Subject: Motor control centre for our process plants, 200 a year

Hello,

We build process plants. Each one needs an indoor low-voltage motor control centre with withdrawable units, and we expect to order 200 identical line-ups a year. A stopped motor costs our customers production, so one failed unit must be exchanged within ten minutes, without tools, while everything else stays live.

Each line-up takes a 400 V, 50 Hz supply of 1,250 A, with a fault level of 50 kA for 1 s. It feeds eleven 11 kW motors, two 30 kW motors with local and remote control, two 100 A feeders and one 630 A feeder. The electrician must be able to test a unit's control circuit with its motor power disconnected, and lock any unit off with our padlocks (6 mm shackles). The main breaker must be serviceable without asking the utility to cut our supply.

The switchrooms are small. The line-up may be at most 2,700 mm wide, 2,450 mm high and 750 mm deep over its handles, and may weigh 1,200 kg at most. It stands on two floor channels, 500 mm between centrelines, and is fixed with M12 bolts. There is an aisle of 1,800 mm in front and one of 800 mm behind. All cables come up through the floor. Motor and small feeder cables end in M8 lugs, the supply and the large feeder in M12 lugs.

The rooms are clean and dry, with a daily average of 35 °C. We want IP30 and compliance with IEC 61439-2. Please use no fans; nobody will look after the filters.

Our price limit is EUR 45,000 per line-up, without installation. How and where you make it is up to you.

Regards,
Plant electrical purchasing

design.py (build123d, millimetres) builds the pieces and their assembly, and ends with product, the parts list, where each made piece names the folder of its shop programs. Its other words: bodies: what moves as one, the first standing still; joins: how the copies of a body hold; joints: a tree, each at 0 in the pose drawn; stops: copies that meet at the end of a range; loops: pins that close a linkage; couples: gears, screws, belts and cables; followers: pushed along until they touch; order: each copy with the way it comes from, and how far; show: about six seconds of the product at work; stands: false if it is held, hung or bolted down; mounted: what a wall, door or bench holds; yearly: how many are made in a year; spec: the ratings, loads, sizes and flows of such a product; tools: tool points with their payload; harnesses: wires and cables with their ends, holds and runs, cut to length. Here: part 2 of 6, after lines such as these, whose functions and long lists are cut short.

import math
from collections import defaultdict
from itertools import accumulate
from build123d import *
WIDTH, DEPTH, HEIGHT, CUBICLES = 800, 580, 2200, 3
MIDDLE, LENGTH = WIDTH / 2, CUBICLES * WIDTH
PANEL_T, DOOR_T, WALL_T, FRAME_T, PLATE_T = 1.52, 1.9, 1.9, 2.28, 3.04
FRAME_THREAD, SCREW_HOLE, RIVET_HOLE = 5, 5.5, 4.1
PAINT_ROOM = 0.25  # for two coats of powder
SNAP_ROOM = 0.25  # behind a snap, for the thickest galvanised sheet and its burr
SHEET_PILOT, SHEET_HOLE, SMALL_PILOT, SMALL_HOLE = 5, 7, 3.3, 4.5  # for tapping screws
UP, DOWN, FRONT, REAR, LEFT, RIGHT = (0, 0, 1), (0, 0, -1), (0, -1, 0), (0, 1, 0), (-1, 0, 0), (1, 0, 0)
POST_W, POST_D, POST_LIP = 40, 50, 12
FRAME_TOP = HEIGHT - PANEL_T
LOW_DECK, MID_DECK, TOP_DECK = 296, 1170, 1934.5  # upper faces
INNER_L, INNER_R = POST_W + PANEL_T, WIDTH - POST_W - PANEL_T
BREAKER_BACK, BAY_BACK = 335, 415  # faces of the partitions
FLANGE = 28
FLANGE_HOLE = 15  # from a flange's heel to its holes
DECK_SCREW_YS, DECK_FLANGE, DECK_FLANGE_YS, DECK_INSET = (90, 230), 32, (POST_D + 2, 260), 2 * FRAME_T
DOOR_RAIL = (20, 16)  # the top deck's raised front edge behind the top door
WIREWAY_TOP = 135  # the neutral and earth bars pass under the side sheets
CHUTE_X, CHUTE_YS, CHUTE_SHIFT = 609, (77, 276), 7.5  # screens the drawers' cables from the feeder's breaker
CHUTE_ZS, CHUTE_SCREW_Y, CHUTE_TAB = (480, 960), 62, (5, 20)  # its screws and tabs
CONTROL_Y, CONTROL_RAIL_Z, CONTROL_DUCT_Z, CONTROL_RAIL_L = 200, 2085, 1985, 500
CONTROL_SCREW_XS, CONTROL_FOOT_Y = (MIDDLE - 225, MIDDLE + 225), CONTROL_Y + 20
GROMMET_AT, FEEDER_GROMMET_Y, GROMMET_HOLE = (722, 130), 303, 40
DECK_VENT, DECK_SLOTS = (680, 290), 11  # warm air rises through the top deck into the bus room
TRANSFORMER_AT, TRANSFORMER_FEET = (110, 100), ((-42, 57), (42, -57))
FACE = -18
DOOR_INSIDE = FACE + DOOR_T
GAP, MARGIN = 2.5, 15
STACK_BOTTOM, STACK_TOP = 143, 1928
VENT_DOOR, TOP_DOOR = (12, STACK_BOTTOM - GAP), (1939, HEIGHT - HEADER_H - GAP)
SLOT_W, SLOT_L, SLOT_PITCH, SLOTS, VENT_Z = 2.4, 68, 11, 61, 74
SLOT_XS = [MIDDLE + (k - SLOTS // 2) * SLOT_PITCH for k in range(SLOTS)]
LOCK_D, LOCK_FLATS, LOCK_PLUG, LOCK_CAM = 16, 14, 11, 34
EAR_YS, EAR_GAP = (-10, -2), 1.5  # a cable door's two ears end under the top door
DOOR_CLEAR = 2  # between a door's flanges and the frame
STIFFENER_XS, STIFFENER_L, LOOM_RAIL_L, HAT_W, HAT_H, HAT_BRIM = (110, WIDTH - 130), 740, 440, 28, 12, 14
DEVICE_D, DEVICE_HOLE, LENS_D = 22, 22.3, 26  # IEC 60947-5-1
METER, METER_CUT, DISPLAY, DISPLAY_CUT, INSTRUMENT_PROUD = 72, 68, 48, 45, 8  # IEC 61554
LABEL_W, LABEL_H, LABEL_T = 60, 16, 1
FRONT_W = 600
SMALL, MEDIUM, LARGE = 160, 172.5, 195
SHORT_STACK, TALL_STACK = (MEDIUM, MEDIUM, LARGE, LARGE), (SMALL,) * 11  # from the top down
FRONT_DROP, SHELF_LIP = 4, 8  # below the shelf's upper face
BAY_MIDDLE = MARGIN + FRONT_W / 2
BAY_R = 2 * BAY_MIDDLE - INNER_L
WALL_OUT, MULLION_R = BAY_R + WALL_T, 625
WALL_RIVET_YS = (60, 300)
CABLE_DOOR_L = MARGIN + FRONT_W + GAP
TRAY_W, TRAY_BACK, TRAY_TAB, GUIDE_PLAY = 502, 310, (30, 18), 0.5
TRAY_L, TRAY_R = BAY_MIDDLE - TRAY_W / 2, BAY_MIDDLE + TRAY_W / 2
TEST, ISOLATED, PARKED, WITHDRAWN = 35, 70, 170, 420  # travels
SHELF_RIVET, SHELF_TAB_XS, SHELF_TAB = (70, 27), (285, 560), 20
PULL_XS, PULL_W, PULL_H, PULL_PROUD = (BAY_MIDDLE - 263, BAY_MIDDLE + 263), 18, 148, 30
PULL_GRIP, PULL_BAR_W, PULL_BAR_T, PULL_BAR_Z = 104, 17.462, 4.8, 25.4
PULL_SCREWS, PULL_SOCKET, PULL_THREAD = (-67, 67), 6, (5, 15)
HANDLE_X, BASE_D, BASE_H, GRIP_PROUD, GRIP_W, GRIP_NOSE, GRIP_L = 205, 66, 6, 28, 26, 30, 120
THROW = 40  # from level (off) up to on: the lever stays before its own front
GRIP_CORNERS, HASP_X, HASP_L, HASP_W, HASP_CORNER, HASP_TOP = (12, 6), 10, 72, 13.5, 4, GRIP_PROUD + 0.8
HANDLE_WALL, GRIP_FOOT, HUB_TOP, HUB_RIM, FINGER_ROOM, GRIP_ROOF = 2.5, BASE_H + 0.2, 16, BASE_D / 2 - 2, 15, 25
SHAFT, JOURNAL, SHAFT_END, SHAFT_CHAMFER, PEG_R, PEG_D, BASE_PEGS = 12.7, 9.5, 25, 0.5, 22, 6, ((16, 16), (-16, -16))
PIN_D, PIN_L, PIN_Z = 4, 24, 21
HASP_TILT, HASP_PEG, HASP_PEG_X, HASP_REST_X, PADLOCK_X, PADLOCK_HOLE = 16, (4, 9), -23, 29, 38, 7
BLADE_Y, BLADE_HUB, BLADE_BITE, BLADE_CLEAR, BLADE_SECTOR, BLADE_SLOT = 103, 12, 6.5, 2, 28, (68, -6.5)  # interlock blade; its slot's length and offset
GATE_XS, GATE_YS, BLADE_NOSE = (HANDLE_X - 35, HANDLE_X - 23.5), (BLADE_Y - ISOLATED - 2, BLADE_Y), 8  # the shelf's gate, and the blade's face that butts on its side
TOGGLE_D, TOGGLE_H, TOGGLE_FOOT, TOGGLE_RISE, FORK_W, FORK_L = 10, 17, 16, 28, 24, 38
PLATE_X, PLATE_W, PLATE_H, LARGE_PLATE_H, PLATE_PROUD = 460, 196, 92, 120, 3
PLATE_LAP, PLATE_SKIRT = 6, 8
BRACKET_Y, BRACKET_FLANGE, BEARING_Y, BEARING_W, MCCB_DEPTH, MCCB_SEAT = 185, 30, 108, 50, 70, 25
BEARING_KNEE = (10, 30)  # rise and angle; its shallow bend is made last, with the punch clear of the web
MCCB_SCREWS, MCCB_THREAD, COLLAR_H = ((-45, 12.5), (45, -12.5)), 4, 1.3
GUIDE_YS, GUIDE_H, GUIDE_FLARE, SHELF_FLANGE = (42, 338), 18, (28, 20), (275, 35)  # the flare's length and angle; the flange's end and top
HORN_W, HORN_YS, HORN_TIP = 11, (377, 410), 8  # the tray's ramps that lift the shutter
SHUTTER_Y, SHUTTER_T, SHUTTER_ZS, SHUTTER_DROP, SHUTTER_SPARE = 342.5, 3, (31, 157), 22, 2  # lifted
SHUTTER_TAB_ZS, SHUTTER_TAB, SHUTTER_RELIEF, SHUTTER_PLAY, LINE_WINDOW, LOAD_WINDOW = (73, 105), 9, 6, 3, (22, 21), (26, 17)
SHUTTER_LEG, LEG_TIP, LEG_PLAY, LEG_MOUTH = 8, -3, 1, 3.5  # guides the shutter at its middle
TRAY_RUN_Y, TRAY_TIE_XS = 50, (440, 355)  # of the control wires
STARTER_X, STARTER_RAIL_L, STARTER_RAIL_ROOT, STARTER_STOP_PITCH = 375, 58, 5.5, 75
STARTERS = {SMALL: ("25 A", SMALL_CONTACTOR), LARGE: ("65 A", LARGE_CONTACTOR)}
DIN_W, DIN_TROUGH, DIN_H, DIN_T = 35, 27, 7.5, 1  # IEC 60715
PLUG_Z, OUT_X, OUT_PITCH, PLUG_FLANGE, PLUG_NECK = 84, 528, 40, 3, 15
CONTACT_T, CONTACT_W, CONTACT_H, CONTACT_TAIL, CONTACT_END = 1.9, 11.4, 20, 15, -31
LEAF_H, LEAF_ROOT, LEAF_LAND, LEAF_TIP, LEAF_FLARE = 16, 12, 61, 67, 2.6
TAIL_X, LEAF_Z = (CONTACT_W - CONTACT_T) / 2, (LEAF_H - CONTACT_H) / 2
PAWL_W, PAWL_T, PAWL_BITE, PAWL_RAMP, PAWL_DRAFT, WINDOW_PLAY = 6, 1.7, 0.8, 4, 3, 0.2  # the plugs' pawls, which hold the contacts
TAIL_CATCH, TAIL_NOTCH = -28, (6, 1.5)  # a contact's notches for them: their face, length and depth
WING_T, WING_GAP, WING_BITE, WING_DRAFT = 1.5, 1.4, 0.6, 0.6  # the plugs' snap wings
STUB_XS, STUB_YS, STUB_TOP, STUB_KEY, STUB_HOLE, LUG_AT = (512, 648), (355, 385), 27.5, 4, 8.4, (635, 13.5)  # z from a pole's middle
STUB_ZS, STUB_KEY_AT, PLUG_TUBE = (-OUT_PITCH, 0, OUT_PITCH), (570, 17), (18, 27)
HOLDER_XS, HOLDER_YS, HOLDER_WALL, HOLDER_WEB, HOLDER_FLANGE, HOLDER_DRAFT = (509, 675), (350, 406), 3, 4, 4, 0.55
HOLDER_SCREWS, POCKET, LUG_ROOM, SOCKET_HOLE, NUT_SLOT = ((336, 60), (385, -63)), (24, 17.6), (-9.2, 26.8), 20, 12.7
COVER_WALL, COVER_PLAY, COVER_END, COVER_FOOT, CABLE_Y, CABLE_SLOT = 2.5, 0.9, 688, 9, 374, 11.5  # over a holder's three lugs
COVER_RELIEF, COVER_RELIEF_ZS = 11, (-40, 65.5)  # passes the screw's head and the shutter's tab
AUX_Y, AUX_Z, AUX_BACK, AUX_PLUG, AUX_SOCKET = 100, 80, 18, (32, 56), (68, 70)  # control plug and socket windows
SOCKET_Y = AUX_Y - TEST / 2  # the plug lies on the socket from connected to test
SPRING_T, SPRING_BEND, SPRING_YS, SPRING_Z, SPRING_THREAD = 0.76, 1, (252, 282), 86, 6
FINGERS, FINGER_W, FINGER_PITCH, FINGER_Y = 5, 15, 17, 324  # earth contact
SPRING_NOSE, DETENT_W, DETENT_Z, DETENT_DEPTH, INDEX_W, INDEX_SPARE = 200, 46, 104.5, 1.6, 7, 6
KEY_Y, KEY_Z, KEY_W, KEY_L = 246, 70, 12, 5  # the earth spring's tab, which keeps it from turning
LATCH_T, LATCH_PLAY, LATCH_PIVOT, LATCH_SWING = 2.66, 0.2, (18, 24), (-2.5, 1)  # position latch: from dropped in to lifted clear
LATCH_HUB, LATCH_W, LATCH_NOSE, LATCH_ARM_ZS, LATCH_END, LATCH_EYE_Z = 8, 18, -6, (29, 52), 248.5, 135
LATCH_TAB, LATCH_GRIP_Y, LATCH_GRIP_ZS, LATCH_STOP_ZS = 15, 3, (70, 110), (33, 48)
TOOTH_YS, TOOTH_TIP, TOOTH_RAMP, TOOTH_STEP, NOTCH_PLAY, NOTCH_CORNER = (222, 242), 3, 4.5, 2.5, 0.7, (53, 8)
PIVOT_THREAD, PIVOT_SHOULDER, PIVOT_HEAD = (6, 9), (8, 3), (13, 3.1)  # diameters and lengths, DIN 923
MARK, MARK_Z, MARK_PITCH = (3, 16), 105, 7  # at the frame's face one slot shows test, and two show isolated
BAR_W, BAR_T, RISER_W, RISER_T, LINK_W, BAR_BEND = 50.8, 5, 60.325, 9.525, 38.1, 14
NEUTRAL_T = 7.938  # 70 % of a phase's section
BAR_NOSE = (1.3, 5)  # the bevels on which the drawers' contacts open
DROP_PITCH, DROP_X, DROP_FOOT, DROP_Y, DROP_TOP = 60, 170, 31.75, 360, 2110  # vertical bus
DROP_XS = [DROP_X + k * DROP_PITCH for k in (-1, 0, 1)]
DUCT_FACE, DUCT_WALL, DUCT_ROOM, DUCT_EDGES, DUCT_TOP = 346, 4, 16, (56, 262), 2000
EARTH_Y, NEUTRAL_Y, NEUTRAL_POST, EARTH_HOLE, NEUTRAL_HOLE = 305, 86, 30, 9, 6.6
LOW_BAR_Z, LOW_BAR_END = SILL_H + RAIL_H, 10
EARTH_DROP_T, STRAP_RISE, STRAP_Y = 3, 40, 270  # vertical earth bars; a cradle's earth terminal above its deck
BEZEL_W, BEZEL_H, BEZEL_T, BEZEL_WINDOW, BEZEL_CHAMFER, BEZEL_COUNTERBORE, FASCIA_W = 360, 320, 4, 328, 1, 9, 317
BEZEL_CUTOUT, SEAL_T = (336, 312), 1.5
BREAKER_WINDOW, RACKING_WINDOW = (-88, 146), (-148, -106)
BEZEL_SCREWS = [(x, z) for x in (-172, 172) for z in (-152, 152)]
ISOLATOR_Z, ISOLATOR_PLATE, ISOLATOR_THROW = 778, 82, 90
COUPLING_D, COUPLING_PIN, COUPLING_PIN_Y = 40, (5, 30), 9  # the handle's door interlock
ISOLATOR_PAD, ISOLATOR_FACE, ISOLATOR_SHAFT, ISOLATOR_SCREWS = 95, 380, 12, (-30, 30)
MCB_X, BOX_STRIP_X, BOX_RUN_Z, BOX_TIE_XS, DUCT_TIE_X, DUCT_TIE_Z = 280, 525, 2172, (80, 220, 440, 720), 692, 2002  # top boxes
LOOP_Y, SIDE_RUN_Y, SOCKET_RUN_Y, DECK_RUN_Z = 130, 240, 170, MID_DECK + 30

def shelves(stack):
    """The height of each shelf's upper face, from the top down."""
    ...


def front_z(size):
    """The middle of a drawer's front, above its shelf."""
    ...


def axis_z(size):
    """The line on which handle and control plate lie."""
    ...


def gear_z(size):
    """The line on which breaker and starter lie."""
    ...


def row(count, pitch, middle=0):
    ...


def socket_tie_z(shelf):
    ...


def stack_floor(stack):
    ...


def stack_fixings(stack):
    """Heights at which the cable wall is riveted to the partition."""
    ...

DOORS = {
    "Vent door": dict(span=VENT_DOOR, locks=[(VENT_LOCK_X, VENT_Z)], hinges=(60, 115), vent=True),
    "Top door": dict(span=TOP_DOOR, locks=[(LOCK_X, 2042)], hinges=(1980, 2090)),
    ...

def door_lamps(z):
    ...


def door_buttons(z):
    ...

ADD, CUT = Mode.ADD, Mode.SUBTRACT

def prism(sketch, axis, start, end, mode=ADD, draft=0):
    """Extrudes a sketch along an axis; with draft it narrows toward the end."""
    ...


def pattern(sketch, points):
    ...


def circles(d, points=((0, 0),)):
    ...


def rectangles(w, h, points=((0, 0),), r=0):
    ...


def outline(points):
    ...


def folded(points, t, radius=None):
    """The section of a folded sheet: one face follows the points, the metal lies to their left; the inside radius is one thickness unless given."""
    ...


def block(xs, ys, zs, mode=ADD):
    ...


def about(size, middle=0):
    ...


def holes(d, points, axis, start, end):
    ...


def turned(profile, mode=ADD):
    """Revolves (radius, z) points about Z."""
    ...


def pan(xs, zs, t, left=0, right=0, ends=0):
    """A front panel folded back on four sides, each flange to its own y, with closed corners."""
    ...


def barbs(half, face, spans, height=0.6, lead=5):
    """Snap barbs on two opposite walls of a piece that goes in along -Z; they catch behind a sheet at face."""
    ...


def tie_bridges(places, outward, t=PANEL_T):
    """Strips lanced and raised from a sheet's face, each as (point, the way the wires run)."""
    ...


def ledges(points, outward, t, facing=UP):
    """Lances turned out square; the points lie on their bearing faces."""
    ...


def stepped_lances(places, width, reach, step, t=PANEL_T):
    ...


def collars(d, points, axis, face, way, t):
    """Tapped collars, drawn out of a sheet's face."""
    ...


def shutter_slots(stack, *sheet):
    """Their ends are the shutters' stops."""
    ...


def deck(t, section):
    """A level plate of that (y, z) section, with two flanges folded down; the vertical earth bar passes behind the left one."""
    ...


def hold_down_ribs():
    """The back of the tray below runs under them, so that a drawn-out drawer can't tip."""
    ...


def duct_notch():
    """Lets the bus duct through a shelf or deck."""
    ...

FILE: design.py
def make_cable_chute():
    """Closes the cable way from deck to deck, past the feeder's breaker. Its rear edge has two tabs in the side sheet, and its front flange two screws."""
    t, (front, rear), top, under_flange = PANEL_T, CHUTE_YS, MID_DECK - PANEL_T - 0.5, MID_DECK - DECK_FLANGE - 1
    walls = [(INNER_R, rear), (CHUTE_X, rear), (CHUTE_X, front)]
    with BuildPart() as chute:
        prism(folded([*walls, (INNER_R - t, front), (INNER_R - t, POST_D + 1)], t), "Z", LOW_DECK, under_flange)
        prism(folded([*walls, (INNER_R - 2 * t, front)], t), "Z", under_flange, top)
        for z in CHUTE_ZS:
            block((INNER_R, INNER_R + CHUTE_TAB[0]), (rear - t, rear), about(CHUTE_TAB[1], z))
        holes(SMALL_HOLE, [(CHUTE_SCREW_Y, z) for z in CHUTE_ZS], "X", INNER_R - t, INNER_R)
    return chute.part


def make_top_deck():
    """Its front edge is folded into a rail that backs the gap under the top door."""
    rail = [(DOOR_RAIL[0], 0), DOOR_RAIL, (0, DOOR_RAIL[1]), (0, -SHELF_LIP)]
    with BuildPart() as plate:
        deck(PANEL_T, [(BAY_BACK, 0), *rail])
        prism(folded([(POST_D - 5, 0), *rail], PANEL_T), "X", INNER_L + 0.2, INNER_R - 0.2)
        hold_down_ribs()
        duct_notch()
        holes(GROMMET_HOLE, [GROMMET_AT], "Z", -PANEL_T, 0)
        prism(rectangles(SLOT_W, SLOT_L, [(x, DECK_VENT[1]) for x in row(DECK_SLOTS, SLOT_PITCH, DECK_VENT[0])]), "Z", -PANEL_T, 0, CUT)
        holes(RIVET_HOLE, [(BAY_R + FLANGE_HOLE, y) for y in WALL_RIVET_YS], "Z", -PANEL_T, 0)
        holes(SMALL_PILOT, [(x, CONTROL_FOOT_Y) for x in CONTROL_SCREW_XS], "Z", -PANEL_T, 0)
        holes(SHEET_PILOT, [(TRANSFORMER_AT[0] + x, TRANSFORMER_AT[1] + y) for x, y in TRANSFORMER_FEET], "Z", -PANEL_T, 0)
    return plate.part


def make_control_panel():
    """Back of the top box: carries the control gear and keeps hands from the bus links."""
    with BuildPart() as panel:
        prism(folded([(CONTROL_Y + FLANGE_HOLE, FRAME_TOP), (CONTROL_Y, FRAME_TOP), (CONTROL_Y, TOP_DECK), (CONTROL_Y + FLANGE + 5, TOP_DECK)], PANEL_T), "X", INNER_L + 1, INNER_R - 1)
        holes(SMALL_HOLE, [(x, CONTROL_FOOT_Y) for x in CONTROL_SCREW_XS], "Z", TOP_DECK, TOP_DECK + PANEL_T)
        holes(SMALL_PILOT, [(x, CONTROL_DUCT_Z) for x in CONTROL_SCREW_XS], "Y", CONTROL_Y, CONTROL_Y + PANEL_T)
        tie_bridges([((x, CONTROL_Y, BOX_RUN_Z), RIGHT) for x in BOX_TIE_XS] + [((DUCT_TIE_X, CONTROL_Y, DUCT_TIE_Z), RIGHT)], FRONT)
    return panel.part


SHROUD_BACK = STUB_YS[1] + HOLDER_WALL + 0.5
SHROUD_ZS = (-OUT_PITCH - POCKET[1] / 2 - HOLDER_WALL, OUT_PITCH + STUB_TOP + HOLDER_WALL + 0.5)
HOLDER_SEAT, TUNNEL_ZS = WALL_OUT + HOLDER_FLANGE, (STUB_ZS[0] + LUG_ROOM[0] - HOLDER_WEB, STUB_ZS[-1] + LUG_ROOM[1] + HOLDER_WEB)


def holder_screws(stack):
    return [(y, shelf + PLUG_Z + z) for shelf in shelves(stack) for y, z in HOLDER_SCREWS]


def make_cable_wall(stack):
    """Parts drawers from cables; its front edge is folded into the mullion."""
    bottom, top, bend = stack_floor(stack), TOP_DECK - PANEL_T, 2 * WALL_T
    flange_ys = (WALL_RIVET_YS[0] - 20, WALL_RIVET_YS[1] + 20)
    with BuildPart() as wall:
        prism(folded([(BAY_R + FLANGE, BAY_BACK), (BAY_R, BAY_BACK), (BAY_R, 0), (MULLION_R, 0), (MULLION_R, POST_LIP)], WALL_T), "Z", bottom + bend, TOP_DECK - SHELF_LIP - 0.5)
        block((BAY_R, WALL_OUT), (2 * bend, BAY_BACK - 2 * bend), (top - FLANGE, top - bend))
        prism(folded([(BAY_R + FLANGE, top), (BAY_R, top), (BAY_R, bottom + FLANGE)], WALL_T), "Y", *flange_ys)
        prism(folded([(WALL_OUT - FLANGE, bottom), (WALL_OUT, bottom), (WALL_OUT, bottom + FLANGE)], WALL_T), "Y", *flange_ys)
        holes(RIVET_HOLE, [(x, y) for x in (BAY_R + FLANGE_HOLE, WALL_OUT - FLANGE_HOLE) for y in WALL_RIVET_YS], "Z", bottom, top)
        holes(RIVET_HOLE, [(BAY_R + FLANGE_HOLE, z) for z in stack_fixings(stack)], "Y", BAY_BACK - WALL_T, BAY_BACK)
        holes(RIVET_HOLE, [(SHELF_RIVET[0], z + SHELF_RIVET[1]) for z in shelves(stack)], "X", BAY_R, WALL_OUT)
        prism(rectangles(*AUX_SOCKET, [(SOCKET_Y, z + AUX_Z) for z in shelves(stack)]), "X", BAY_R, WALL_OUT, CUT)
        shrouds = [((HOLDER_YS[0] + SHROUD_BACK) / 2, z + PLUG_Z + sum(SHROUD_ZS) / 2) for z in shelves(stack)]
        prism(rectangles(SHROUD_BACK - HOLDER_YS[0] + 0.6, SHROUD_ZS[1] - SHROUD_ZS[0] + 0.6, shrouds), "X", BAY_R, WALL_OUT, CUT)
        collars(FRAME_THREAD, holder_screws(stack), "X", BAY_R, -1, WALL_T)
        shutter_slots(stack, BAY_R, WALL_OUT)
        tie_bridges([((WALL_OUT, SOCKET_RUN_Y, socket_tie_z(z)), UP) for z in shelves(stack)], RIGHT, WALL_T)
        if stack == SHORT_STACK:
            tie_bridges([((WALL_OUT, SIDE_RUN_Y, DECK_RUN_Z), REAR)], RIGHT, WALL_T)
        if bottom < WIREWAY_TOP:
            bars = [(EARTH_Y, LOW_BAR_Z + BAR_T / 2), (NEUTRAL_Y, LOW_BAR_Z + NEUTRAL_POST + NEUTRAL_T / 2)]
            prism(rectangles(BAR_W + 28, round(NEUTRAL_T) + 28, bars), "X", BAY_R, WALL_OUT, CUT)
    return wall.part


def blade_slots(*travels):
    return rectangles(BLADE_SLOT[0], PLATE_T + 2, [(HANDLE_X + BLADE_SLOT[1], BLADE_Y + PLATE_T / 2 - travel) for travel in travels])


def across_bay(points):
    """The mirror image of (x, y or z) points about the bay's middle, run backward."""
    return [(2 * BAY_MIDDLE - x, other) for x, other in points[::-1]]


def make_shelf():
    """Its sides are folded into two guides, flared at the front. Its slots take the interlock blade at the connected and test positions only;
    elsewhere, as far as the isolated position, the blade's nose dips into the gate and is stopped by its side.
    Three notches in the left guide's corner take the position latch, and a slit from the rear the shutter's leg."""
    t, guide, (length, angle) = PANEL_T, TRAY_L - GUIDE_PLAY - PANEL_T, GUIDE_FLARE
    step_up, knee = [(guide, GUIDE_H - t), (guide, -t)], GUIDE_YS[0] - 6
    flare = [(guide, GUIDE_YS[0]), (guide, knee), (guide - length * math.sin(math.radians(angle)), knee - length * math.cos(math.radians(angle)))]
    edge = BAY_MIDDLE - (SHUTTER_LEG + LEG_PLAY) / 2
    slit = [(edge - LEG_MOUTH, BAY_BACK), (edge, BAY_BACK - 2 * LEG_MOUTH), (edge, SHUTTER_Y - 2)]
    with BuildPart() as shelf:
        prism(folded([(BAY_BACK, 0), (0, 0), (0, -SHELF_LIP)], t), "X", guide + 2 * t, 2 * BAY_MIDDLE - guide - 2 * t)
        block((INNER_L + 1, BAY_R - 1), (0, t), (-SHELF_LIP, -2 * t))
        block((INNER_L + DECK_INSET, BAY_R - 1), (GUIDE_YS[1] + 5, BAY_BACK), (-t, 0))
        for side, end in (([(INNER_L, SHELF_FLANGE[1]), (INNER_L, GUIDE_H - t)], SHELF_FLANGE[0]), ([(INNER_L + DECK_INSET, GUIDE_H - t)], GUIDE_YS[1])):
            prism(folded(side + step_up + across_bay(side + step_up), t), "Y", GUIDE_YS[0], end)
        for tab in (flare, across_bay(flare)):
            prism(folded(tab, t), "Z", 3 * t, GUIDE_H - 2 * t)
        for x in SHELF_TAB_XS:
            block(about(SHELF_TAB, x), (BAY_BACK, BAY_BACK + 6), (-t, 0))
        duct_notch()
        holes(RIVET_HOLE, [SHELF_RIVET], "X", BAY_MIDDLE, BAY_R)
        prism(blade_slots(0, TEST), "Z", -t, 0, CUT)
        block(GATE_XS, GATE_YS, (-t, 0), CUT)
        prism(outline(slit + across_bay(slit)), "Z", -t, 0, CUT)
        for travel in (TEST, ISOLATED, PARKED):
            block((NOTCH_CORNER[0], TRAY_L), (TOOTH_YS[0] - NOTCH_PLAY - travel, TOOTH_YS[1] + NOTCH_PLAY - travel), (NOTCH_CORNER[1], GUIDE_H), CUT)
        hold_down_ribs()
    return shelf.part


def make_shutter():
    """Falls by its weight before the bus duct's slots and the stubs' pockets, once the drawer has left the test position.
    A leg under its middle locates it sideways, so both ends are free to grow: by 1.2 each at 100 degrees C, into gaps of 3."""
    left, right, plate = INNER_L + SHUTTER_PLAY, BAY_R - SHUTTER_PLAY, ("Y", SHUTTER_Y, SHUTTER_Y + SHUTTER_T)
    (bottom, top), (low, high) = SHUTTER_ZS, SHUTTER_TAB_ZS
    with BuildSketch() as blade:
        with Locations((BAY_MIDDLE, (bottom + top) / 2)):
            Rectangle(right - left, top - bottom)
        with Locations(*((x, (low + high) / 2) for x in (left, right))):
            Rectangle(2 * SHUTTER_RELIEF, high - low + 2 * SHUTTER_RELIEF, mode=CUT)
        with Locations((BAY_MIDDLE, (low + high) / 2)):
            Rectangle(right - left + 2 * SHUTTER_TAB, high - low)
        with Locations((BAY_MIDDLE, (LEG_TIP + bottom) / 2)):
            Rectangle(SHUTTER_LEG, bottom - LEG_TIP)
        with Locations((BAY_MIDDLE, top)):  # for the leg of the shutter above
            Rectangle(SHUTTER_LEG + 4, 2 * (SHUTTER_DROP + SHUTTER_SPARE), mode=CUT)
        fillet(blade.vertices().filter_by_position(Axis.Y, bottom, top), 2.5)
    with BuildPart() as shutter:
        prism(blade.sketch, *plate)
        prism(rectangles(*LINE_WINDOW, [(x, PLUG_Z + LEAF_Z) for x in DROP_XS], r=2.5), *plate, CUT)
        prism(rectangles(*LOAD_WINDOW, [(OUT_X + LEAF_Z, z) for z in row(3, OUT_PITCH, PLUG_Z)], r=2.5), *plate, CUT)
    return shutter.part


# ---------------------------------------------------------------- doors

def make_door(name):
    """The flange at the lock side is the deeper one, and shuts on the frame. A cable door's ears keep it on its pins until the top door is unlocked and opened."""
    door, sheet = DOORS[name], ("Y", FACE, DOOR_INSIDE)
    with BuildSketch() as lock_holes:
        with Locations(*door["locks"]):
            Circle(LOCK_D / 2 + 0.1)
        with Locations(*[(x, z + side * (LOCK_FLATS / 2 + 2.1)) for x, z in door["locks"] for side in (-1, 1)]):
            Rectangle(LOCK_D, 4, mode=CUT)
    with BuildPart() as leaf:
        if door.get("cable"):
            pan((CABLE_DOOR_L, WIDTH - MARGIN), door["span"], DOOR_T, 0, -DOOR_CLEAR, -DOOR_CLEAR)
            for x in (CABLE_DOOR_L, WIDTH - MARGIN - DOOR_T):
                block((x, x + DOOR_T), EAR_YS, (STACK_TOP, TOP_DOOR[0] - EAR_GAP))
        else:
            pan((MARGIN, WIDTH - MARGIN), door["span"], DOOR_T, -DOOR_CLEAR, 0, -DOOR_CLEAR)
        prism(lock_holes.sketch, *sheet, CUT)
        if door.get("vent"):
            prism(rectangles(SLOT_W, SLOT_L, [(x, VENT_Z) for x in SLOT_XS]), *sheet, CUT)
        if "meters" in door:
            prism(rectangles(METER_CUT, METER_CUT, door["meters"]), *sheet, CUT)
        if "breaker" in door:
            prism(rectangles(DISPLAY_CUT, DISPLAY_CUT, door["displays"]), *sheet, CUT)
            prism(rectangles(*BEZEL_CUTOUT, [(MIDDLE, door["breaker"])], r=2), *sheet, CUT)
            holes(DEVICE_HOLE, door_lamps(door["lamps"]) + door_buttons(door["lamps"]), *sheet)
            holes(SMALL_PILOT, [(MIDDLE + x, door["breaker"] + z) for x, z in BEZEL_SCREWS], *sheet)
        if door.get("isolator"):
            holes(COUPLING_D + 1, [(MIDDLE, ISOLATOR_Z)], *sheet)
            holes(4.5, [(MIDDLE + k, ISOLATOR_Z + k) for k in ISOLATOR_SCREWS], *sheet)
    return leaf.part


def make_door_hat(length, ties):
    """Stiffens a door and carries its wires."""
    half, brim = HAT_W / 2, HAT_W / 2 + HAT_BRIM
    with BuildPart() as hat:
        prism(folded([(-brim, 0), (-half, 0), (-half, HAT_H), (half, HAT_H), (half, 0), (brim, 0)], PANEL_T), "Z", *about(length))
        tie_bridges([((0, HAT_H + PANEL_T, z), UP) for z in ties], REAR)
    return hat.part


# Pieces on a door or front stand on z = 0, with z toward the operator and y up.

def make_breaker_bezel():
    """Its windows are wide enough to swing past a breaker that is racked out."""
    with BuildPart() as bezel:
        prism(rectangles(BEZEL_W, BEZEL_H, r=3), "Z", 0, BEZEL_T)
        chamfer(bezel.edges().group_by(Axis.Z)[-1], BEZEL_CHAMFER)
        for low, high in (BREAKER_WINDOW, RACKING_WINDOW):
            prism(rectangles(BEZEL_WINDOW, high - low + 1, [(0, (low + high) / 2)], r=3.5), "Z", 0, BEZEL_T, CUT)
        holes(SMALL_HOLE, BEZEL_SCREWS, "Z", 0, BEZEL_T)
        holes(BEZEL_COUNTERBORE, BEZEL_SCREWS, "Z", BEZEL_T / 2, BEZEL_T)
    return bezel.part


def make_label_plate(w=LABEL_W, h=LABEL_H):
    with BuildPart() as label:
        prism(rectangles(w, h, r=1), "Z", 0, LABEL_T)
    return label.part


# ---------------------------------------------------------------- drawers

def plate_height(size):
    return LARGE_PLATE_H if size == LARGE else PLATE_H


def pull_screws(size):
    return [(x, front_z(size) + z) for x in PULL_XS for z in PULL_SCREWS]


def make_drawer_front(size):
    middle, sheet = axis_z(size), ("Y", FACE, DOOR_INSIDE)
    with BuildPart() as front:
        pan(about(FRONT_W, BAY_MIDDLE), about(size, front_z(size)), DOOR_T, ends=-DOOR_CLEAR)
        holes(5.5, pull_screws(size), *sheet)
        holes(JOURNAL + 0.5, [(HANDLE_X, middle)], *sheet)
        holes(PEG_D + 0.4, [(HANDLE_X + x, middle + z) for x, z in BASE_PEGS], *sheet)
        prism(rectangles(PLATE_W - 2 * PLATE_LAP + 0.4, plate_height(size) - 2 * PLATE_LAP + 0.4, [(PLATE_X, middle)], r=3), *sheet, CUT)
    return front.part


SPRING_SCREW = (sum(SPRING_YS) / 2, SPRING_Z)


def swung(y, z, angle):
    """Where a point of the position latch lies when that has turned."""
    point = (Vector(y, z) - LATCH_PIVOT).rotate(Axis.Z, angle) + LATCH_PIVOT
    return point.X, point.Y

def make_tray(size):
    """Floor, sides, back and two front ears from one blank; its back runs under the ribs of the shelf above.
    A tab of each side lies before the back and takes the thrust of the contacts. Both lower corners run on as horns, which lift the shutter.
    The left side carries the position latch: a window's ends are its stops, and a padlock passes a hole and the notch above it."""
    t, top = PANEL_T, size + GAP - SHELF_LIP - 1
    back, tab_face = ("Y", TRAY_BACK - t, TRAY_BACK), TRAY_BACK - t - 0.2
    side_end, (narrow, wide) = tab_face - 2 * t, PLUG_TUBE
    horn = [(TRAY_L, SHUTTER_ZS[0]), (TRAY_L, 0), (TRAY_L + HORN_W, 0)]
    tab = [(TRAY_L + TRAY_TAB[0], tab_face), (TRAY_L, tab_face), (TRAY_L, side_end - t)]
    ear = [(PULL_XS[0] - 10, DOOR_INSIDE), (TRAY_L + t, DOOR_INSIDE), (TRAY_L + t, side_end)]
    eye, stops = swung(LATCH_PIVOT[0], LATCH_EYE_Z, LATCH_SWING[0]), [swung(LATCH_END, z, angle)[1] for z, angle in zip(LATCH_STOP_ZS, LATCH_SWING)]
    left = (TRAY_L, TRAY_L + t)
    with BuildPart() as tray:
        prism(folded([(TRAY_L, top), (TRAY_L, 0), (TRAY_R, 0), (TRAY_R, top)], t), "Y", DOOR_INSIDE + 3 * t, side_end)
        prism(folded([(TRAY_BACK - 20, 0), (TRAY_BACK, 0), (TRAY_BACK, top)], t), "X", TRAY_L + HORN_W + 5, TRAY_R - HORN_W - 5)
        for points, *span in ((ear, "Z", 2 * t, top), (tab, "Z", top - TRAY_TAB[1], top), (horn, "Y", side_end, HORN_YS[1])):
            for section in (points, across_bay(points)):
                prism(folded(section, t), *span)
        prism(outline([(HORN_YS[0], SHUTTER_ZS[0]), (HORN_YS[1], HORN_TIP), (HORN_YS[1], SHUTTER_ZS[0])]), "X", TRAY_L, TRAY_R, CUT)
        holes(5.5, pull_screws(size), "Y", DOOR_INSIDE, DOOR_INSIDE + t)
        prism(blade_slots(0), "Z", 0, t, CUT)
        for window, poles in (((narrow + 0.3, wide + 0.3), (0,)), ((narrow + 0.6, wide + 2 * (WING_GAP + WING_T - WING_BITE)), (-1, 1))):  # the middle neck locates a plug, the outer ones snap in
            prism(rectangles(*window, [(DROP_X + k * DROP_PITCH, PLUG_Z) for k in poles]), *back, CUT)
            prism(rectangles(*window[::-1], [(OUT_X, PLUG_Z + k * OUT_PITCH) for k in poles]), *back, CUT)
        prism(rectangles(*AUX_PLUG, [(AUX_Y, AUX_Z)]), "X", TRAY_R - t, TRAY_R, CUT)
        collars(SPRING_THREAD, [SPRING_SCREW, LATCH_PIVOT], "X", TRAY_L + t, 1, t)
        block(left, (KEY_Y - 0.5, KEY_Y + 2.5), about(KEY_W + 0.4, KEY_Z), CUT)
        block(left, (LATCH_END - 7, LATCH_END + 2), stops, CUT)
        holes(PADLOCK_HOLE, [eye], "X", *left)
        block(left, about(LATCH_W, eye[0]), (LATCH_EYE_Z + LATCH_HUB, top), CUT)
        prism(rectangles(*MARK, [(y, MARK_Z) for y in (TEST, *row(2, MARK_PITCH, ISOLATED))]), "X", *left, CUT)
        prism(rectangles(6, 80, [(y, AUX_Z) for y in row(4, 14, 152)]), "X", TRAY_L, TRAY_R, CUT)  # cooling slots
        tie_bridges([((x, TRAY_RUN_Y, t), RIGHT) for x in TRAY_TIE_XS], UP)
    return tray.part


def make_position_latch():
    """A bell crank whose long arm rides on the shelf's guide by its weight. At test, isolated and the last stop its tooth drops into a notch and holds the drawer
    both ways, until a finger draws the upright's tab forward. The tooth's tip drops in early, so that it catches a drawer that is jerked out.
    Only when it is right in does its eye meet the tray's, for a padlock."""
    (y, z), (low, high), (front, rear), face = LATCH_PIVOT, LATCH_ARM_ZS, TOOTH_YS, TRAY_L - LATCH_PLAY
    (near, far), heel, top, outside = about(LATCH_W, y), GUIDE_H + TOOTH_STEP, LATCH_EYE_Z + LATCH_HUB, face - LATCH_T
    with BuildSketch() as crank:
        add(outline([(LATCH_NOSE, z - LATCH_HUB), (far, z - LATCH_HUB), (GUIDE_YS[0], low), (rear, low), (rear, high), (far, high),
                     (far, top), (near, top), (near, z + LATCH_HUB), (LATCH_NOSE, z + LATCH_HUB)]))
        fillet(crank.vertices().filter_by_position(Axis.X, LATCH_NOSE, front), 4)
        add(outline([(front, low), (front, GUIDE_H), (front + TOOTH_TIP, GUIDE_H), (front + TOOTH_TIP + TOOTH_RAMP, heel), (rear, heel), (rear, low)]))
    with BuildPart() as latch:
        prism(crank.sketch, "X", outside, face)
        prism(folded([(face - LATCH_TAB, LATCH_GRIP_Y), (face, LATCH_GRIP_Y), (face, y)], LATCH_T), "Z", *LATCH_GRIP_ZS)
        prism(folded([(outside + LATCH_TAB, LATCH_END), (outside, LATCH_END), (outside, front)], LATCH_T), "Z", *LATCH_STOP_ZS)
        holes(PIVOT_SHOULDER[0] + LATCH_PLAY, [LATCH_PIVOT], "X", outside, face)
        holes(PADLOCK_HOLE, [(y, LATCH_EYE_Z)], "X", outside, face)
    return latch.part


def starter_stops(size, facing):
    """The two ledges under a starter, which face up, or the two over it."""
    reach = STARTERS[size][1][0] / 2 + (0 if facing == UP else 0.5)
    return [(x, BRACKET_Y, gear_z(size) - facing[2] * reach) for x in row(2, STARTER_STOP_PITCH, STARTER_X)]


def breaker_screws(size):
    return [(HANDLE_X + x, gear_z(size) + z) for x, z in MCCB_SCREWS]


def make_bracket(size):
    """Stands on the tray's floor and carries the breaker, and the starter on two lanced lips of an IEC 60715 rail's width, between four end stops; wires pass both its ends.
    A tongue of its foot turns up as the shaft's rear bearing."""
    t, middle, back = PANEL_T, axis_z(size), BRACKET_Y + PANEL_T
    left, right, web = HANDLE_X - 75, STARTER_X + 70, BRACKET_Y + BRACKET_FLANGE
    knee = [(BEARING_Y, t + BEARING_KNEE[0]), (BEARING_Y + BEARING_KNEE[0] / math.tan(math.radians(BEARING_KNEE[1])), t)]
    with BuildPart() as bracket:
        prism(folded([(left, web), (left, BRACKET_Y), (right, BRACKET_Y), (right, web)], t), "Z", 3 * t + 3, gear_z(size) + 45)
        prism(folded([(BRACKET_Y - BRACKET_FLANGE, t), (back, t), (back, middle)], t), "X", left + 2 * t, right - 2 * t)
        prism(folded([(BEARING_Y, middle + BLADE_HUB), *knee, (BRACKET_Y - BRACKET_FLANGE, t)], t), "X", *about(BEARING_W, HANDLE_X))
        holes(JOURNAL + 0.3, [(HANDLE_X, middle)], "Y", BEARING_Y, BEARING_Y + t)
        collars(MCCB_THREAD, breaker_screws(size), "Y", back, 1, t)
        if size != MEDIUM:
            lips = [Plane((STARTER_X + way[0] * STARTER_RAIL_ROOT, BRACKET_Y, gear_z(size)), way, FRONT) for way in (LEFT, RIGHT)]
            stepped_lances(lips, STARTER_RAIL_L, DIN_W / 2 - STARTER_RAIL_ROOT, DIN_H)
            for facing in (UP, DOWN):
                ledges(starter_stops(size, facing), FRONT, t, facing)
    return bracket.part


def make_pull_handle():
    """A foot strip with two horns that take the grip bar; parted on its middle plane."""
    with BuildSketch() as bow:
        with Locations((0, PULL_PROUD / 2)):
            Rectangle(PULL_H, PULL_PROUD)
        fillet(bow.vertices().group_by(Axis.Y)[-1], 16)
    with BuildPart() as handle:
        for side in (-1, 1):
            prism(bow.sketch, "X", 0, side * PULL_W / 2, draft=1)
        for side in (-1, 1):
            for opening in (rectangles(PULL_H - 28, 16, [(0, 13)], r=6), rectangles(PULL_GRIP, PULL_PROUD, [(0, PULL_PROUD)]),
                            rectangles(PULL_GRIP + 2 * PULL_SOCKET + 0.3, PULL_BAR_T + 0.2, [(0, PULL_BAR_Z)])):
                prism(opening, "X", side * PULL_W / 2, 0, CUT, draft=0.5)
        holes(PULL_THREAD[0], [(0, y) for y in PULL_SCREWS], "Z", 0, PULL_THREAD[1])
    return handle.part


def make_pull_bar():
    with BuildPart() as bar:
        prism(rectangles(PULL_BAR_W, PULL_GRIP + 2 * PULL_SOCKET), "Z", *about(PULL_BAR_T, PULL_BAR_Z))
    return bar.part


def make_handle_base():
    """Bearing of the rotary handle; the ends of its curved slot are the stops, and its window takes the hasp's peg at off."""
    wall, play = HANDLE_WALL, 0.2
    short = math.degrees(play / PEG_R)
    with BuildSketch() as slot:
        with BuildLine(mode=Mode.PRIVATE):
            track = CenterArc((0, 0), PEG_R, 90 + short, THROW - 2 * short)
        SlotArc(track, PEG_D + 2 * play)
    with BuildPart() as base:
        rim, bore = BASE_D / 2, JOURNAL / 2 + 0.1
        turned([(bore, BASE_H), (rim - 1.5, BASE_H), (rim, 0), (rim - wall, 0), (rim - wall - 1, BASE_H - wall), (bore + wall + 0.2, BASE_H - wall), (bore + wall, 0), (bore + 0.1, 0)])
        prism(circles(PEG_D + 0.1, BASE_PEGS), "Z", BASE_H - wall, -3, draft=1)
        prism(slot.sketch, "Z", BASE_H - wall, BASE_H, CUT)
        block((HASP_PEG_X - 3, HASP_PEG_X + 8), about(HASP_PEG[1] + 0.5), (BASE_H - wall, BASE_H), CUT)
    return base.part


def finger_room(end):
    """(x, z) of the room under the grip's lever."""
    return [(HUB_RIM + 3, GRIP_FOOT), (HUB_RIM + 15, FINGER_ROOM), (end, FINGER_ROOM), (end, GRIP_FOOT)]


def lever_plan(inset):
    """The grip's outline at its foot, with a round nose."""
    with BuildSketch() as plan:
        with Locations(((GRIP_L - GRIP_NOSE) / 2, 0)):
            Rectangle(GRIP_L + GRIP_NOSE + 1 - 2 * inset, GRIP_W + 1 - 2 * inset)
        for end, radius in zip((0, -1), GRIP_CORNERS):
            fillet(plan.vertices().group_by(Axis.X)[end], radius - inset)
    return plan.sketch


def hasp_slot():
    prism(rectangles(HASP_L + 3, HASP_W + 0.8, [(HASP_X, 0)], r=HASP_CORNER), "Z", GRIP_PROUD, HUB_TOP - HANDLE_WALL, CUT, draft=0.6)


def make_handle_grip(drilled=True):
    """A hollow lever with two cross ribs: one takes the shaft and its pin, the hasp rests on the other."""
    wall, foot, hub_top, rim, inside = HANDLE_WALL, GRIP_FOOT, HUB_TOP, HUB_RIM, GRIP_W - 3
    with BuildPart() as grip:
        prism(lever_plan(0), "Z", foot, GRIP_PROUD, draft=1.5)
        fillet(grip.edges().group_by(Axis.Z)[-1], 1.5)
        turned([(0, foot), (rim, foot), (rim - 4, hub_top), (0, hub_top)])
        prism(lever_plan(wall), "Z", foot, GRIP_ROOF, CUT, draft=1.5)
        turned([(0, foot), (rim - wall, foot), (rim - wall - 3, hub_top - wall), (0, hub_top - wall)], CUT)
        prism(outline(finger_room(GRIP_L + 2)), "Y", -GRIP_W, GRIP_W, CUT)
        for rib in (rectangles(PIN_D + 3, inside), rectangles(wall, inside, [(HASP_REST_X, 0)])):
            prism(rib, "Z", GRIP_ROOF, foot, draft=0.6)
        prism(circles(JOURNAL + 2 * wall - 1), "Z", hub_top - wall, foot, draft=0.6)
        prism(circles(PEG_D + 0.25, [(0, PEG_R)]), "Z", hub_top - wall, BASE_H - wall, draft=1)
        hasp_slot()
        prism(circles(JOURNAL + 0.25), "Z", foot, hub_top - wall, CUT, draft=0.6)
        if drilled:
            holes(PIN_D, [(0, PIN_Z)], "Y", -GRIP_W, GRIP_W)
    return grip.part


def make_handle_hasp(drilled=True):
    """Rocks on the grip's pin. With its nose pressed in, its peg stands in the base and its tail shows the hole for a padlock, which keeps it so."""
    wall, rest = 1.8, HUB_TOP - HANDLE_WALL
    nose, tail = about(HASP_L, HASP_X)
    with BuildPart() as hasp:
        prism(rectangles(HASP_L, HASP_W, [(HASP_X, 0)], r=HASP_CORNER), "Z", HASP_TOP, rest, draft=0.5)
        prism(outline([(nose, HUB_TOP), (HASP_X, HUB_TOP), (HASP_X + 10, rest), (nose, rest)]), "Y", -HASP_W, HASP_W, CUT)
        prism(rectangles(*HASP_PEG, [(HASP_PEG_X, 0)], r=0.5), "Z", HUB_TOP, BASE_H + 0.3, draft=0.5)
        start = HASP_PEG_X + HASP_PEG[0] / 2
        prism(rectangles(tail - wall - start, JOURNAL + 0.5, [((start + tail - wall) / 2, 0)], r=2), "Z", rest, HASP_TOP - wall, CUT, draft=0.5)
        if drilled:
            for d, x in ((PIN_D, 0), (PADLOCK_HOLE, PADLOCK_X)):
                holes(d, [(x, PIN_Z)], "Y", -HASP_W, HASP_W)
    return hasp.part


SHAFT_BODY, SHAFT_TAIL = (FACE - BLADE_Y, -DOOR_T - 0.4), FACE - BEARING_Y - 5


def make_handle_shaft():
    """Its front shoulder lies behind the drawer's front, and the blade is welded against the rear one."""
    with BuildPart() as shaft:
        prism(circles(JOURNAL), "Z", SHAFT_TAIL, SHAFT_END)
        chamfer(shaft.edges().filter_by(GeomType.CIRCLE), SHAFT_CHAMFER)
        prism(circles(SHAFT), "Z", *SHAFT_BODY)
        holes(PIN_D, [(0, PIN_Z)], "Y", -SHAFT, SHAFT)
    return shaft.part


def make_interlock_blade(size):
    """Its fork throws the breaker's toggle. Its sector enters the shelf's slot within four degrees of off, and stays there.
    Between positions its nose stands upright as it meets the side of the shelf's gate, so that it can't climb out."""
    reach = axis_z(size) + BLADE_BITE
    lead = 270 - math.degrees(math.acos((axis_z(size) - BLADE_CLEAR) / reach))
    barred = 270 + math.degrees(math.asin((GATE_XS[1] - HANDLE_X) / reach))
    with BuildPart() as blade:
        with BuildSketch():
            with BuildLine():
                rim = CenterArc((0, 0), reach, lead - BLADE_SECTOR, BLADE_SECTOR)
                heel = rim @ 1 + Vector(0, BLADE_NOSE).rotate(Axis.Z, lead - barred)
                Polyline(rim @ 1, heel, *(Vector(BLADE_HUB - 2, 0).rotate(Axis.Z, lead - BLADE_SECTOR / 2 + side) for side in (90, -90)), rim @ 0)
            make_face()
            Circle(BLADE_HUB + 1)
            with Locations(Rot(0, 0, 90 - THROW / 2)):
                with Locations((FORK_L / 2, 0)):
                    Rectangle(FORK_L, FORK_W)
                with Locations((FORK_L, 0)):
                    SlotOverall(2 * (FORK_L - TOGGLE_RISE + 1) + TOGGLE_D, TOGGLE_D + 0.3, mode=CUT)
            Circle(JOURNAL / 2 + 0.05, mode=CUT)
        extrude(amount=-PLATE_T)
    return blade.part


def make_control_plate(height, devices):
    w, h, wall = PLATE_W - 2 * PLATE_LAP, height - 2 * PLATE_LAP, 1.8
    with BuildPart() as plate:
        prism(rectangles(w, h, r=4), "Z", 0, -PLATE_SKIRT, draft=0.5)
        barbs(h / 2, -DOOR_T - PAINT_ROOM, [about(16, x) for x in (-45, 45)], 0.7)
        prism(rectangles(w - 2 * wall, h - 2 * wall, r=2.2), "Z", -PLATE_SKIRT, 0, CUT, draft=0.5)
        prism(rectangles(PLATE_W, height, r=12), "Z", 0, PLATE_PROUD, draft=1)
        chamfer(plate.edges().group_by(Axis.Z)[-1], 0.6)
        holes(DEVICE_HOLE, devices, "Z", 0, PLATE_PROUD)
    return plate.part


def wing_slots(tube, pitch, neck, sheet):
    """(sketch, y of its floor) of what is cored through the flange to free the four wings: over their ends, and behind them."""
    return [(rectangles(tube[0] + 1, wide, [(x, side * (tube[1] + wide) / 2) for x in (-pitch, pitch) for side in (-1, 1)]), floor)
            for wide, floor in ((WING_GAP + WING_T + 0.3, -sheet), (WING_GAP, 3 - neck))]


def winged_necks(tube, pitch, neck, sheet):
    """Three necks that pass a sheet from y = 0; the outer two have a springy wing on each side, rooted at the neck's end."""
    outer = [(-pitch, 0), (pitch, 0)]
    prism(rectangles(*tube, r=2), "Y", 0, -neck, draft=1)
    prism(rectangles(tube[0], tube[1] + WING_GAP, outer), "Y", 0, -sheet)
    prism(rectangles(tube[0], tube[1] + 2 * (WING_GAP + WING_T), outer), "Y", -sheet, -neck, draft=math.degrees(math.atan2(WING_BITE + 0.1, neck - sheet)))
    for slot, floor in wing_slots(tube, pitch, neck, sheet):
        prism(slot, "Y", PLUG_FLANGE, floor, CUT, draft=WING_DRAFT)


def pawl_blocks(pitch):
    """Behind each pocket, over the contact's tail: a pair of pawls and the core between them."""
    places = [(x + (CONTACT_W + WINDOW_PLAY - PAWL_W) / 2, LEAF_Z) for x in row(3, pitch)]
    prism(rectangles(PAWL_W, CONTACT_TAIL + WINDOW_PLAY + 2 * PAWL_T, places), "Y", -PLUG_NECK, TAIL_CATCH + SNAP_ROOM, draft=PAWL_DRAFT)


def along_tail(edge):
    """An outline about a contact's tail, from the (y, distance outward from the tail's edge) of one side."""
    return outline([(y, LEAF_Z + side * (CONTACT_TAIL / 2 + out)) for side in (1, -1) for y, out in edge[::side]])


def make_plug_body(pitch):
    """Three shrouded pockets on a flange that lies on the tray's back at y = 0; each contact can rock in its pocket to find the bar.
    The window in a pocket's floor passes the contact's lead, of up to 35 mm2, and its weld; behind it two springy pawls drop into the notches of the contact's tail."""
    poles, mouth, tip = [(k * pitch, 0) for k in (-1, 0, 1)], DUCT_FACE - TRAY_BACK - 5, TAIL_CATCH + SNAP_ROOM
    with BuildPart() as body:
        prism(rectangles(2 * pitch + 28, 40, r=3), "Y", 0, PLUG_FLANGE, draft=1)
        winged_necks(PLUG_TUBE, pitch, PLUG_NECK, PANEL_T + SNAP_ROOM)
        prism(rectangles(*PLUG_TUBE, poles, r=2), "Y", PLUG_FLANGE, mouth, draft=1)
        prism(rectangles(CONTACT_W + 1, CONTACT_H + 0.9, poles), "Y", mouth, -PLUG_NECK + 3, CUT, draft=0.5)
        prism(rectangles(CONTACT_W + WINDOW_PLAY, CONTACT_TAIL + WINDOW_PLAY, [(x, LEAF_Z) for x, _ in poles]), "Y", -PLUG_NECK, -PLUG_NECK + 3, CUT)
        pawl_blocks(pitch)
        prism(along_tail([(-PLUG_NECK, WINDOW_PLAY / 2), (tip + PAWL_RAMP, 0), (tip, -PAWL_BITE)]), "X", -2 * pitch, 2 * pitch, CUT)
    return body.part


def make_plug_contact():
    """A channel whose sides run on as two leaves; each presses on a 5 mm bar with 20 N, and off the bar their mouth stays 7.7 wide.
    Its lead is welded to the flat tail by ultrasound while it is loose, and goes through the plug ahead of it; a spare comes with its lead."""
    half, jaw, shoulder, base_end = CONTACT_W / 2, BAR_T / 2, -PLUG_NECK + 3, LEAF_ROOT - 2
    leaf = [(jaw + LEAF_FLARE, LEAF_TIP), (jaw, LEAF_LAND), (half - CONTACT_T, LEAF_ROOT), (half - CONTACT_T, base_end)]
    edge = [(shoulder, 0), (TAIL_CATCH + TAIL_NOTCH[0], 0), (TAIL_CATCH, -TAIL_NOTCH[1]), (TAIL_CATCH, 0), (CONTACT_END, 0)]  # with its notch for a pawl
    with BuildPart() as contact:
        prism(folded([(half, -CONTACT_H / 2), (half, CONTACT_H / 2), (-half, CONTACT_H / 2), (-half, -CONTACT_H / 2)], CONTACT_T), "Y", shoulder, base_end)
        for points in (leaf, [(-x, y) for x, y in leaf[::-1]]):
            prism(folded(points, CONTACT_T), "Z", *about(LEAF_H, LEAF_Z))
        prism(along_tail(edge), "X", *about(CONTACT_T, TAIL_X))
    return contact.part


def make_earth_spring():
    """Five fingers earth the tray on the vertical earth bar, from before the main contacts close. A tongue clicks into the side sheet's index windows.
    A tab in the tray's side keeps it from turning on its screw."""
    root, (front, rear), bar = TRAY_L - SPRING_T, SPRING_YS, INNER_L + EARTH_DROP_T
    nose = INNER_L - DETENT_DEPTH
    slope = (root - nose) / (front - 2 - SPRING_NOSE)
    finger = [(bar + 5, FINGER_Y + 10), (bar - 0.18, FINGER_Y), (root, rear + 2), (root, rear)]
    detent = [(root, front), (root, front - 2), (nose, SPRING_NOSE), (nose + 14 * slope, SPRING_NOSE - 14)]
    with BuildPart() as spring:
        block((root, TRAY_L), SPRING_YS, about((FINGERS - 1) * FINGER_PITCH + FINGER_W, SPRING_Z))
        for z in row(FINGERS, FINGER_PITCH, SPRING_Z):
            prism(folded(finger, SPRING_T, SPRING_BEND), "Z", *about(FINGER_W, z))
        prism(folded(detent, SPRING_T, SPRING_BEND), "Z", *about(DETENT_W, DETENT_Z))
        prism(folded([(root, front), (root, KEY_Y), (TRAY_L + KEY_L, KEY_Y)], SPRING_T, SPRING_BEND), "Z", *about(KEY_W, KEY_Z))
        holes(SPRING_THREAD + 0.4, [SPRING_SCREW], "X", root, TRAY_L)
    return spring.part


def stub_section(z=0):
    """(y, z) of the drawn angle: the contact grips its level leg, and the cable lug lies on the upright one."""
    (front, back), half, (bevel, nose) = STUB_YS, BAR_T / 2, BAR_NOSE
    points = [(front, bevel - half), (front + nose, -half), (back, -half), (back, STUB_TOP), (back - BAR_T, STUB_TOP), (back - BAR_T, half), (front + nose, half), (front, half - bevel)]
    return [(y, z + high) for y, high in points]


def spanning(ys, zs, places=(0,), r=0):
    return rectangles(ys[1] - ys[0], zs[1] - zs[0], [(sum(ys) / 2, sum(zs) / 2 + z) for z in places], r)


def holder_cores(mode=ADD):
    """The rooms inside a stub holder: each lug's tunnel, less the two ribs for its nut, and each contact's shroud."""
    (front, rear), seat = HOLDER_YS, HOLDER_SEAT
    with BuildSketch() as room:
        add(spanning((front + HOLDER_WALL, rear - HOLDER_WEB), LUG_ROOM))
        for side in (-1, 1):
            add(spanning((STUB_YS[1] + 2, rear), about(HOLDER_WALL, LUG_AT[1] + side * (NUT_SLOT + HOLDER_WALL) / 2)), mode=CUT)
    prism(pattern(room, [(0, z) for z in STUB_ZS]), "X", seat, HOLDER_XS[1], mode, draft=-HOLDER_DRAFT)
    prism(spanning((front + HOLDER_WALL, STUB_YS[1] - 0.2), about(POCKET[1]), STUB_ZS), "X", seat, STUB_XS[0], mode, draft=HOLDER_DRAFT)


def holder_windows(start, mode=ADD):
    """Through its front wall, for the contacts and for a socket on each lug's bolt."""
    prism(rectangles(POCKET[0], POCKET[1] - 2, [(OUT_X + LEAF_Z, z) for z in STUB_ZS], r=1), "Y", start, STUB_YS[0] - 0.5, mode)
    prism(circles(SOCKET_HOLE, [(LUG_AT[0], LUG_AT[1] + z) for z in STUB_ZS]), "Y", start, STUB_YS[0] - 0.5, mode)


def make_stub_holder():
    """Moulded round three stubs and through a hole in each, and screwed to the cable wall. In the bay each stub lies in a shroud with a window for its contact.
    In the cable way each lug has a tunnel of its own, with a hole in front for the socket and two ribs behind that hold the nut."""
    (start, end), (front, rear), wall = HOLDER_XS, HOLDER_YS, HOLDER_WALL
    tunnels, leg, seat = TUNNEL_ZS, STUB_YS[1] - BAR_T, HOLDER_SEAT
    with BuildSketch() as flange:
        add(spanning((front - 2, rear + 1), (SHROUD_ZS[0] - 3, tunnels[1] + 2), r=2))
        for (y, z), inward in zip(HOLDER_SCREWS, (0, 90)):
            with Locations(Pos(y, z) * Rot(0, 0, inward) * Pos(10, 0)):
                SlotCenterToCenter(20, 16)
    with BuildPart() as holder:
        prism(flange.sketch, "X", WALL_OUT, seat, draft=1)
        prism(spanning((leg - wall - 0.5, SHROUD_BACK), SHROUD_ZS), "X", WALL_OUT, start, draft=HOLDER_DRAFT)
        prism(spanning((front, leg), about(POCKET[1] + 2 * wall), STUB_ZS), "X", WALL_OUT, start, draft=HOLDER_DRAFT)
        prism(spanning((front - 0.5, rear), tunnels), "X", seat, end, draft=HOLDER_DRAFT)
        holder_cores(CUT)
        holder_windows(front - wall, CUT)
        holes(SCREW_HOLE, HOLDER_SCREWS, "X", WALL_OUT, seat)
        for z in STUB_ZS:
            prism(outline(stub_section(z)), "X", *STUB_XS, CUT)
        prism(circles(STUB_KEY, [(STUB_KEY_AT[0], STUB_KEY_AT[1] + z) for z in STUB_ZS]), "Y", leg, STUB_YS[1])
    return holder.part


COVER_INSIDE, COVER_ZS = HOLDER_YS[0] - 0.5 - COVER_PLAY, (TUNNEL_ZS[0] - COVER_PLAY, TUNNEL_ZS[1] + COVER_PLAY)


def cover_cores(mode=ADD):
    """The room inside a terminal cover, and the relief in its front wall."""
    prism(spanning((COVER_INSIDE, HOLDER_YS[1] + COVER_WALL), COVER_ZS), "X", HOLDER_SEAT, COVER_END - COVER_WALL, mode, draft=1)
    prism(spanning((COVER_INSIDE - COVER_WALL - 0.5, CABLE_Y), COVER_RELIEF_ZS), "X", HOLDER_SEAT, HOLDER_SEAT + COVER_RELIEF, mode, draft=1)


def make_terminal_cover():
    """Shuts one circuit's socket holes and tunnel ends against a finger (IPXXB). It slides on from the front over the connected cables,
    and its forked foot goes under the holder's front screw."""
    wall, (low, high), (y, z), rear = COVER_WALL, COVER_ZS, HOLDER_SCREWS[0], HOLDER_YS[1]
    with BuildPart() as cover:
        prism(spanning((COVER_INSIDE - wall, rear), (low - wall, high + wall)), "X", HOLDER_SEAT, COVER_END, draft=1)
        prism(spanning((y - COVER_FOOT, COVER_INSIDE), (z - COVER_FOOT, high + wall)), "X", HOLDER_SEAT, HOLDER_SEAT + wall, draft=1)
        cover_cores(CUT)
        prism(spanning((y - SCREW_HOLE / 2, CABLE_Y), about(SCREW_HOLE, z), r=2.5), "X", HOLDER_SEAT + wall, HOLDER_SEAT, CUT, draft=1)
        prism(spanning((CABLE_Y - CABLE_SLOT / 2, rear + CABLE_SLOT), about(CABLE_SLOT, LUG_AT[1]), STUB_ZS, r=5), "X", COVER_END, COVER_END - wall, CUT, draft=1)
    return cover.part


def make_outgoing_stub(drilled=True):
    """One hole keys it in its holder, the other takes an M8 cable lug."""
    with BuildPart() as stub:
        prism(outline(stub_section()), "X", *STUB_XS)
        if drilled:
            for d, at in ((STUB_KEY, STUB_KEY_AT), (STUB_HOLE, LUG_AT)):
                holes(d, [at], "Y", *STUB_YS)
    return stub.part
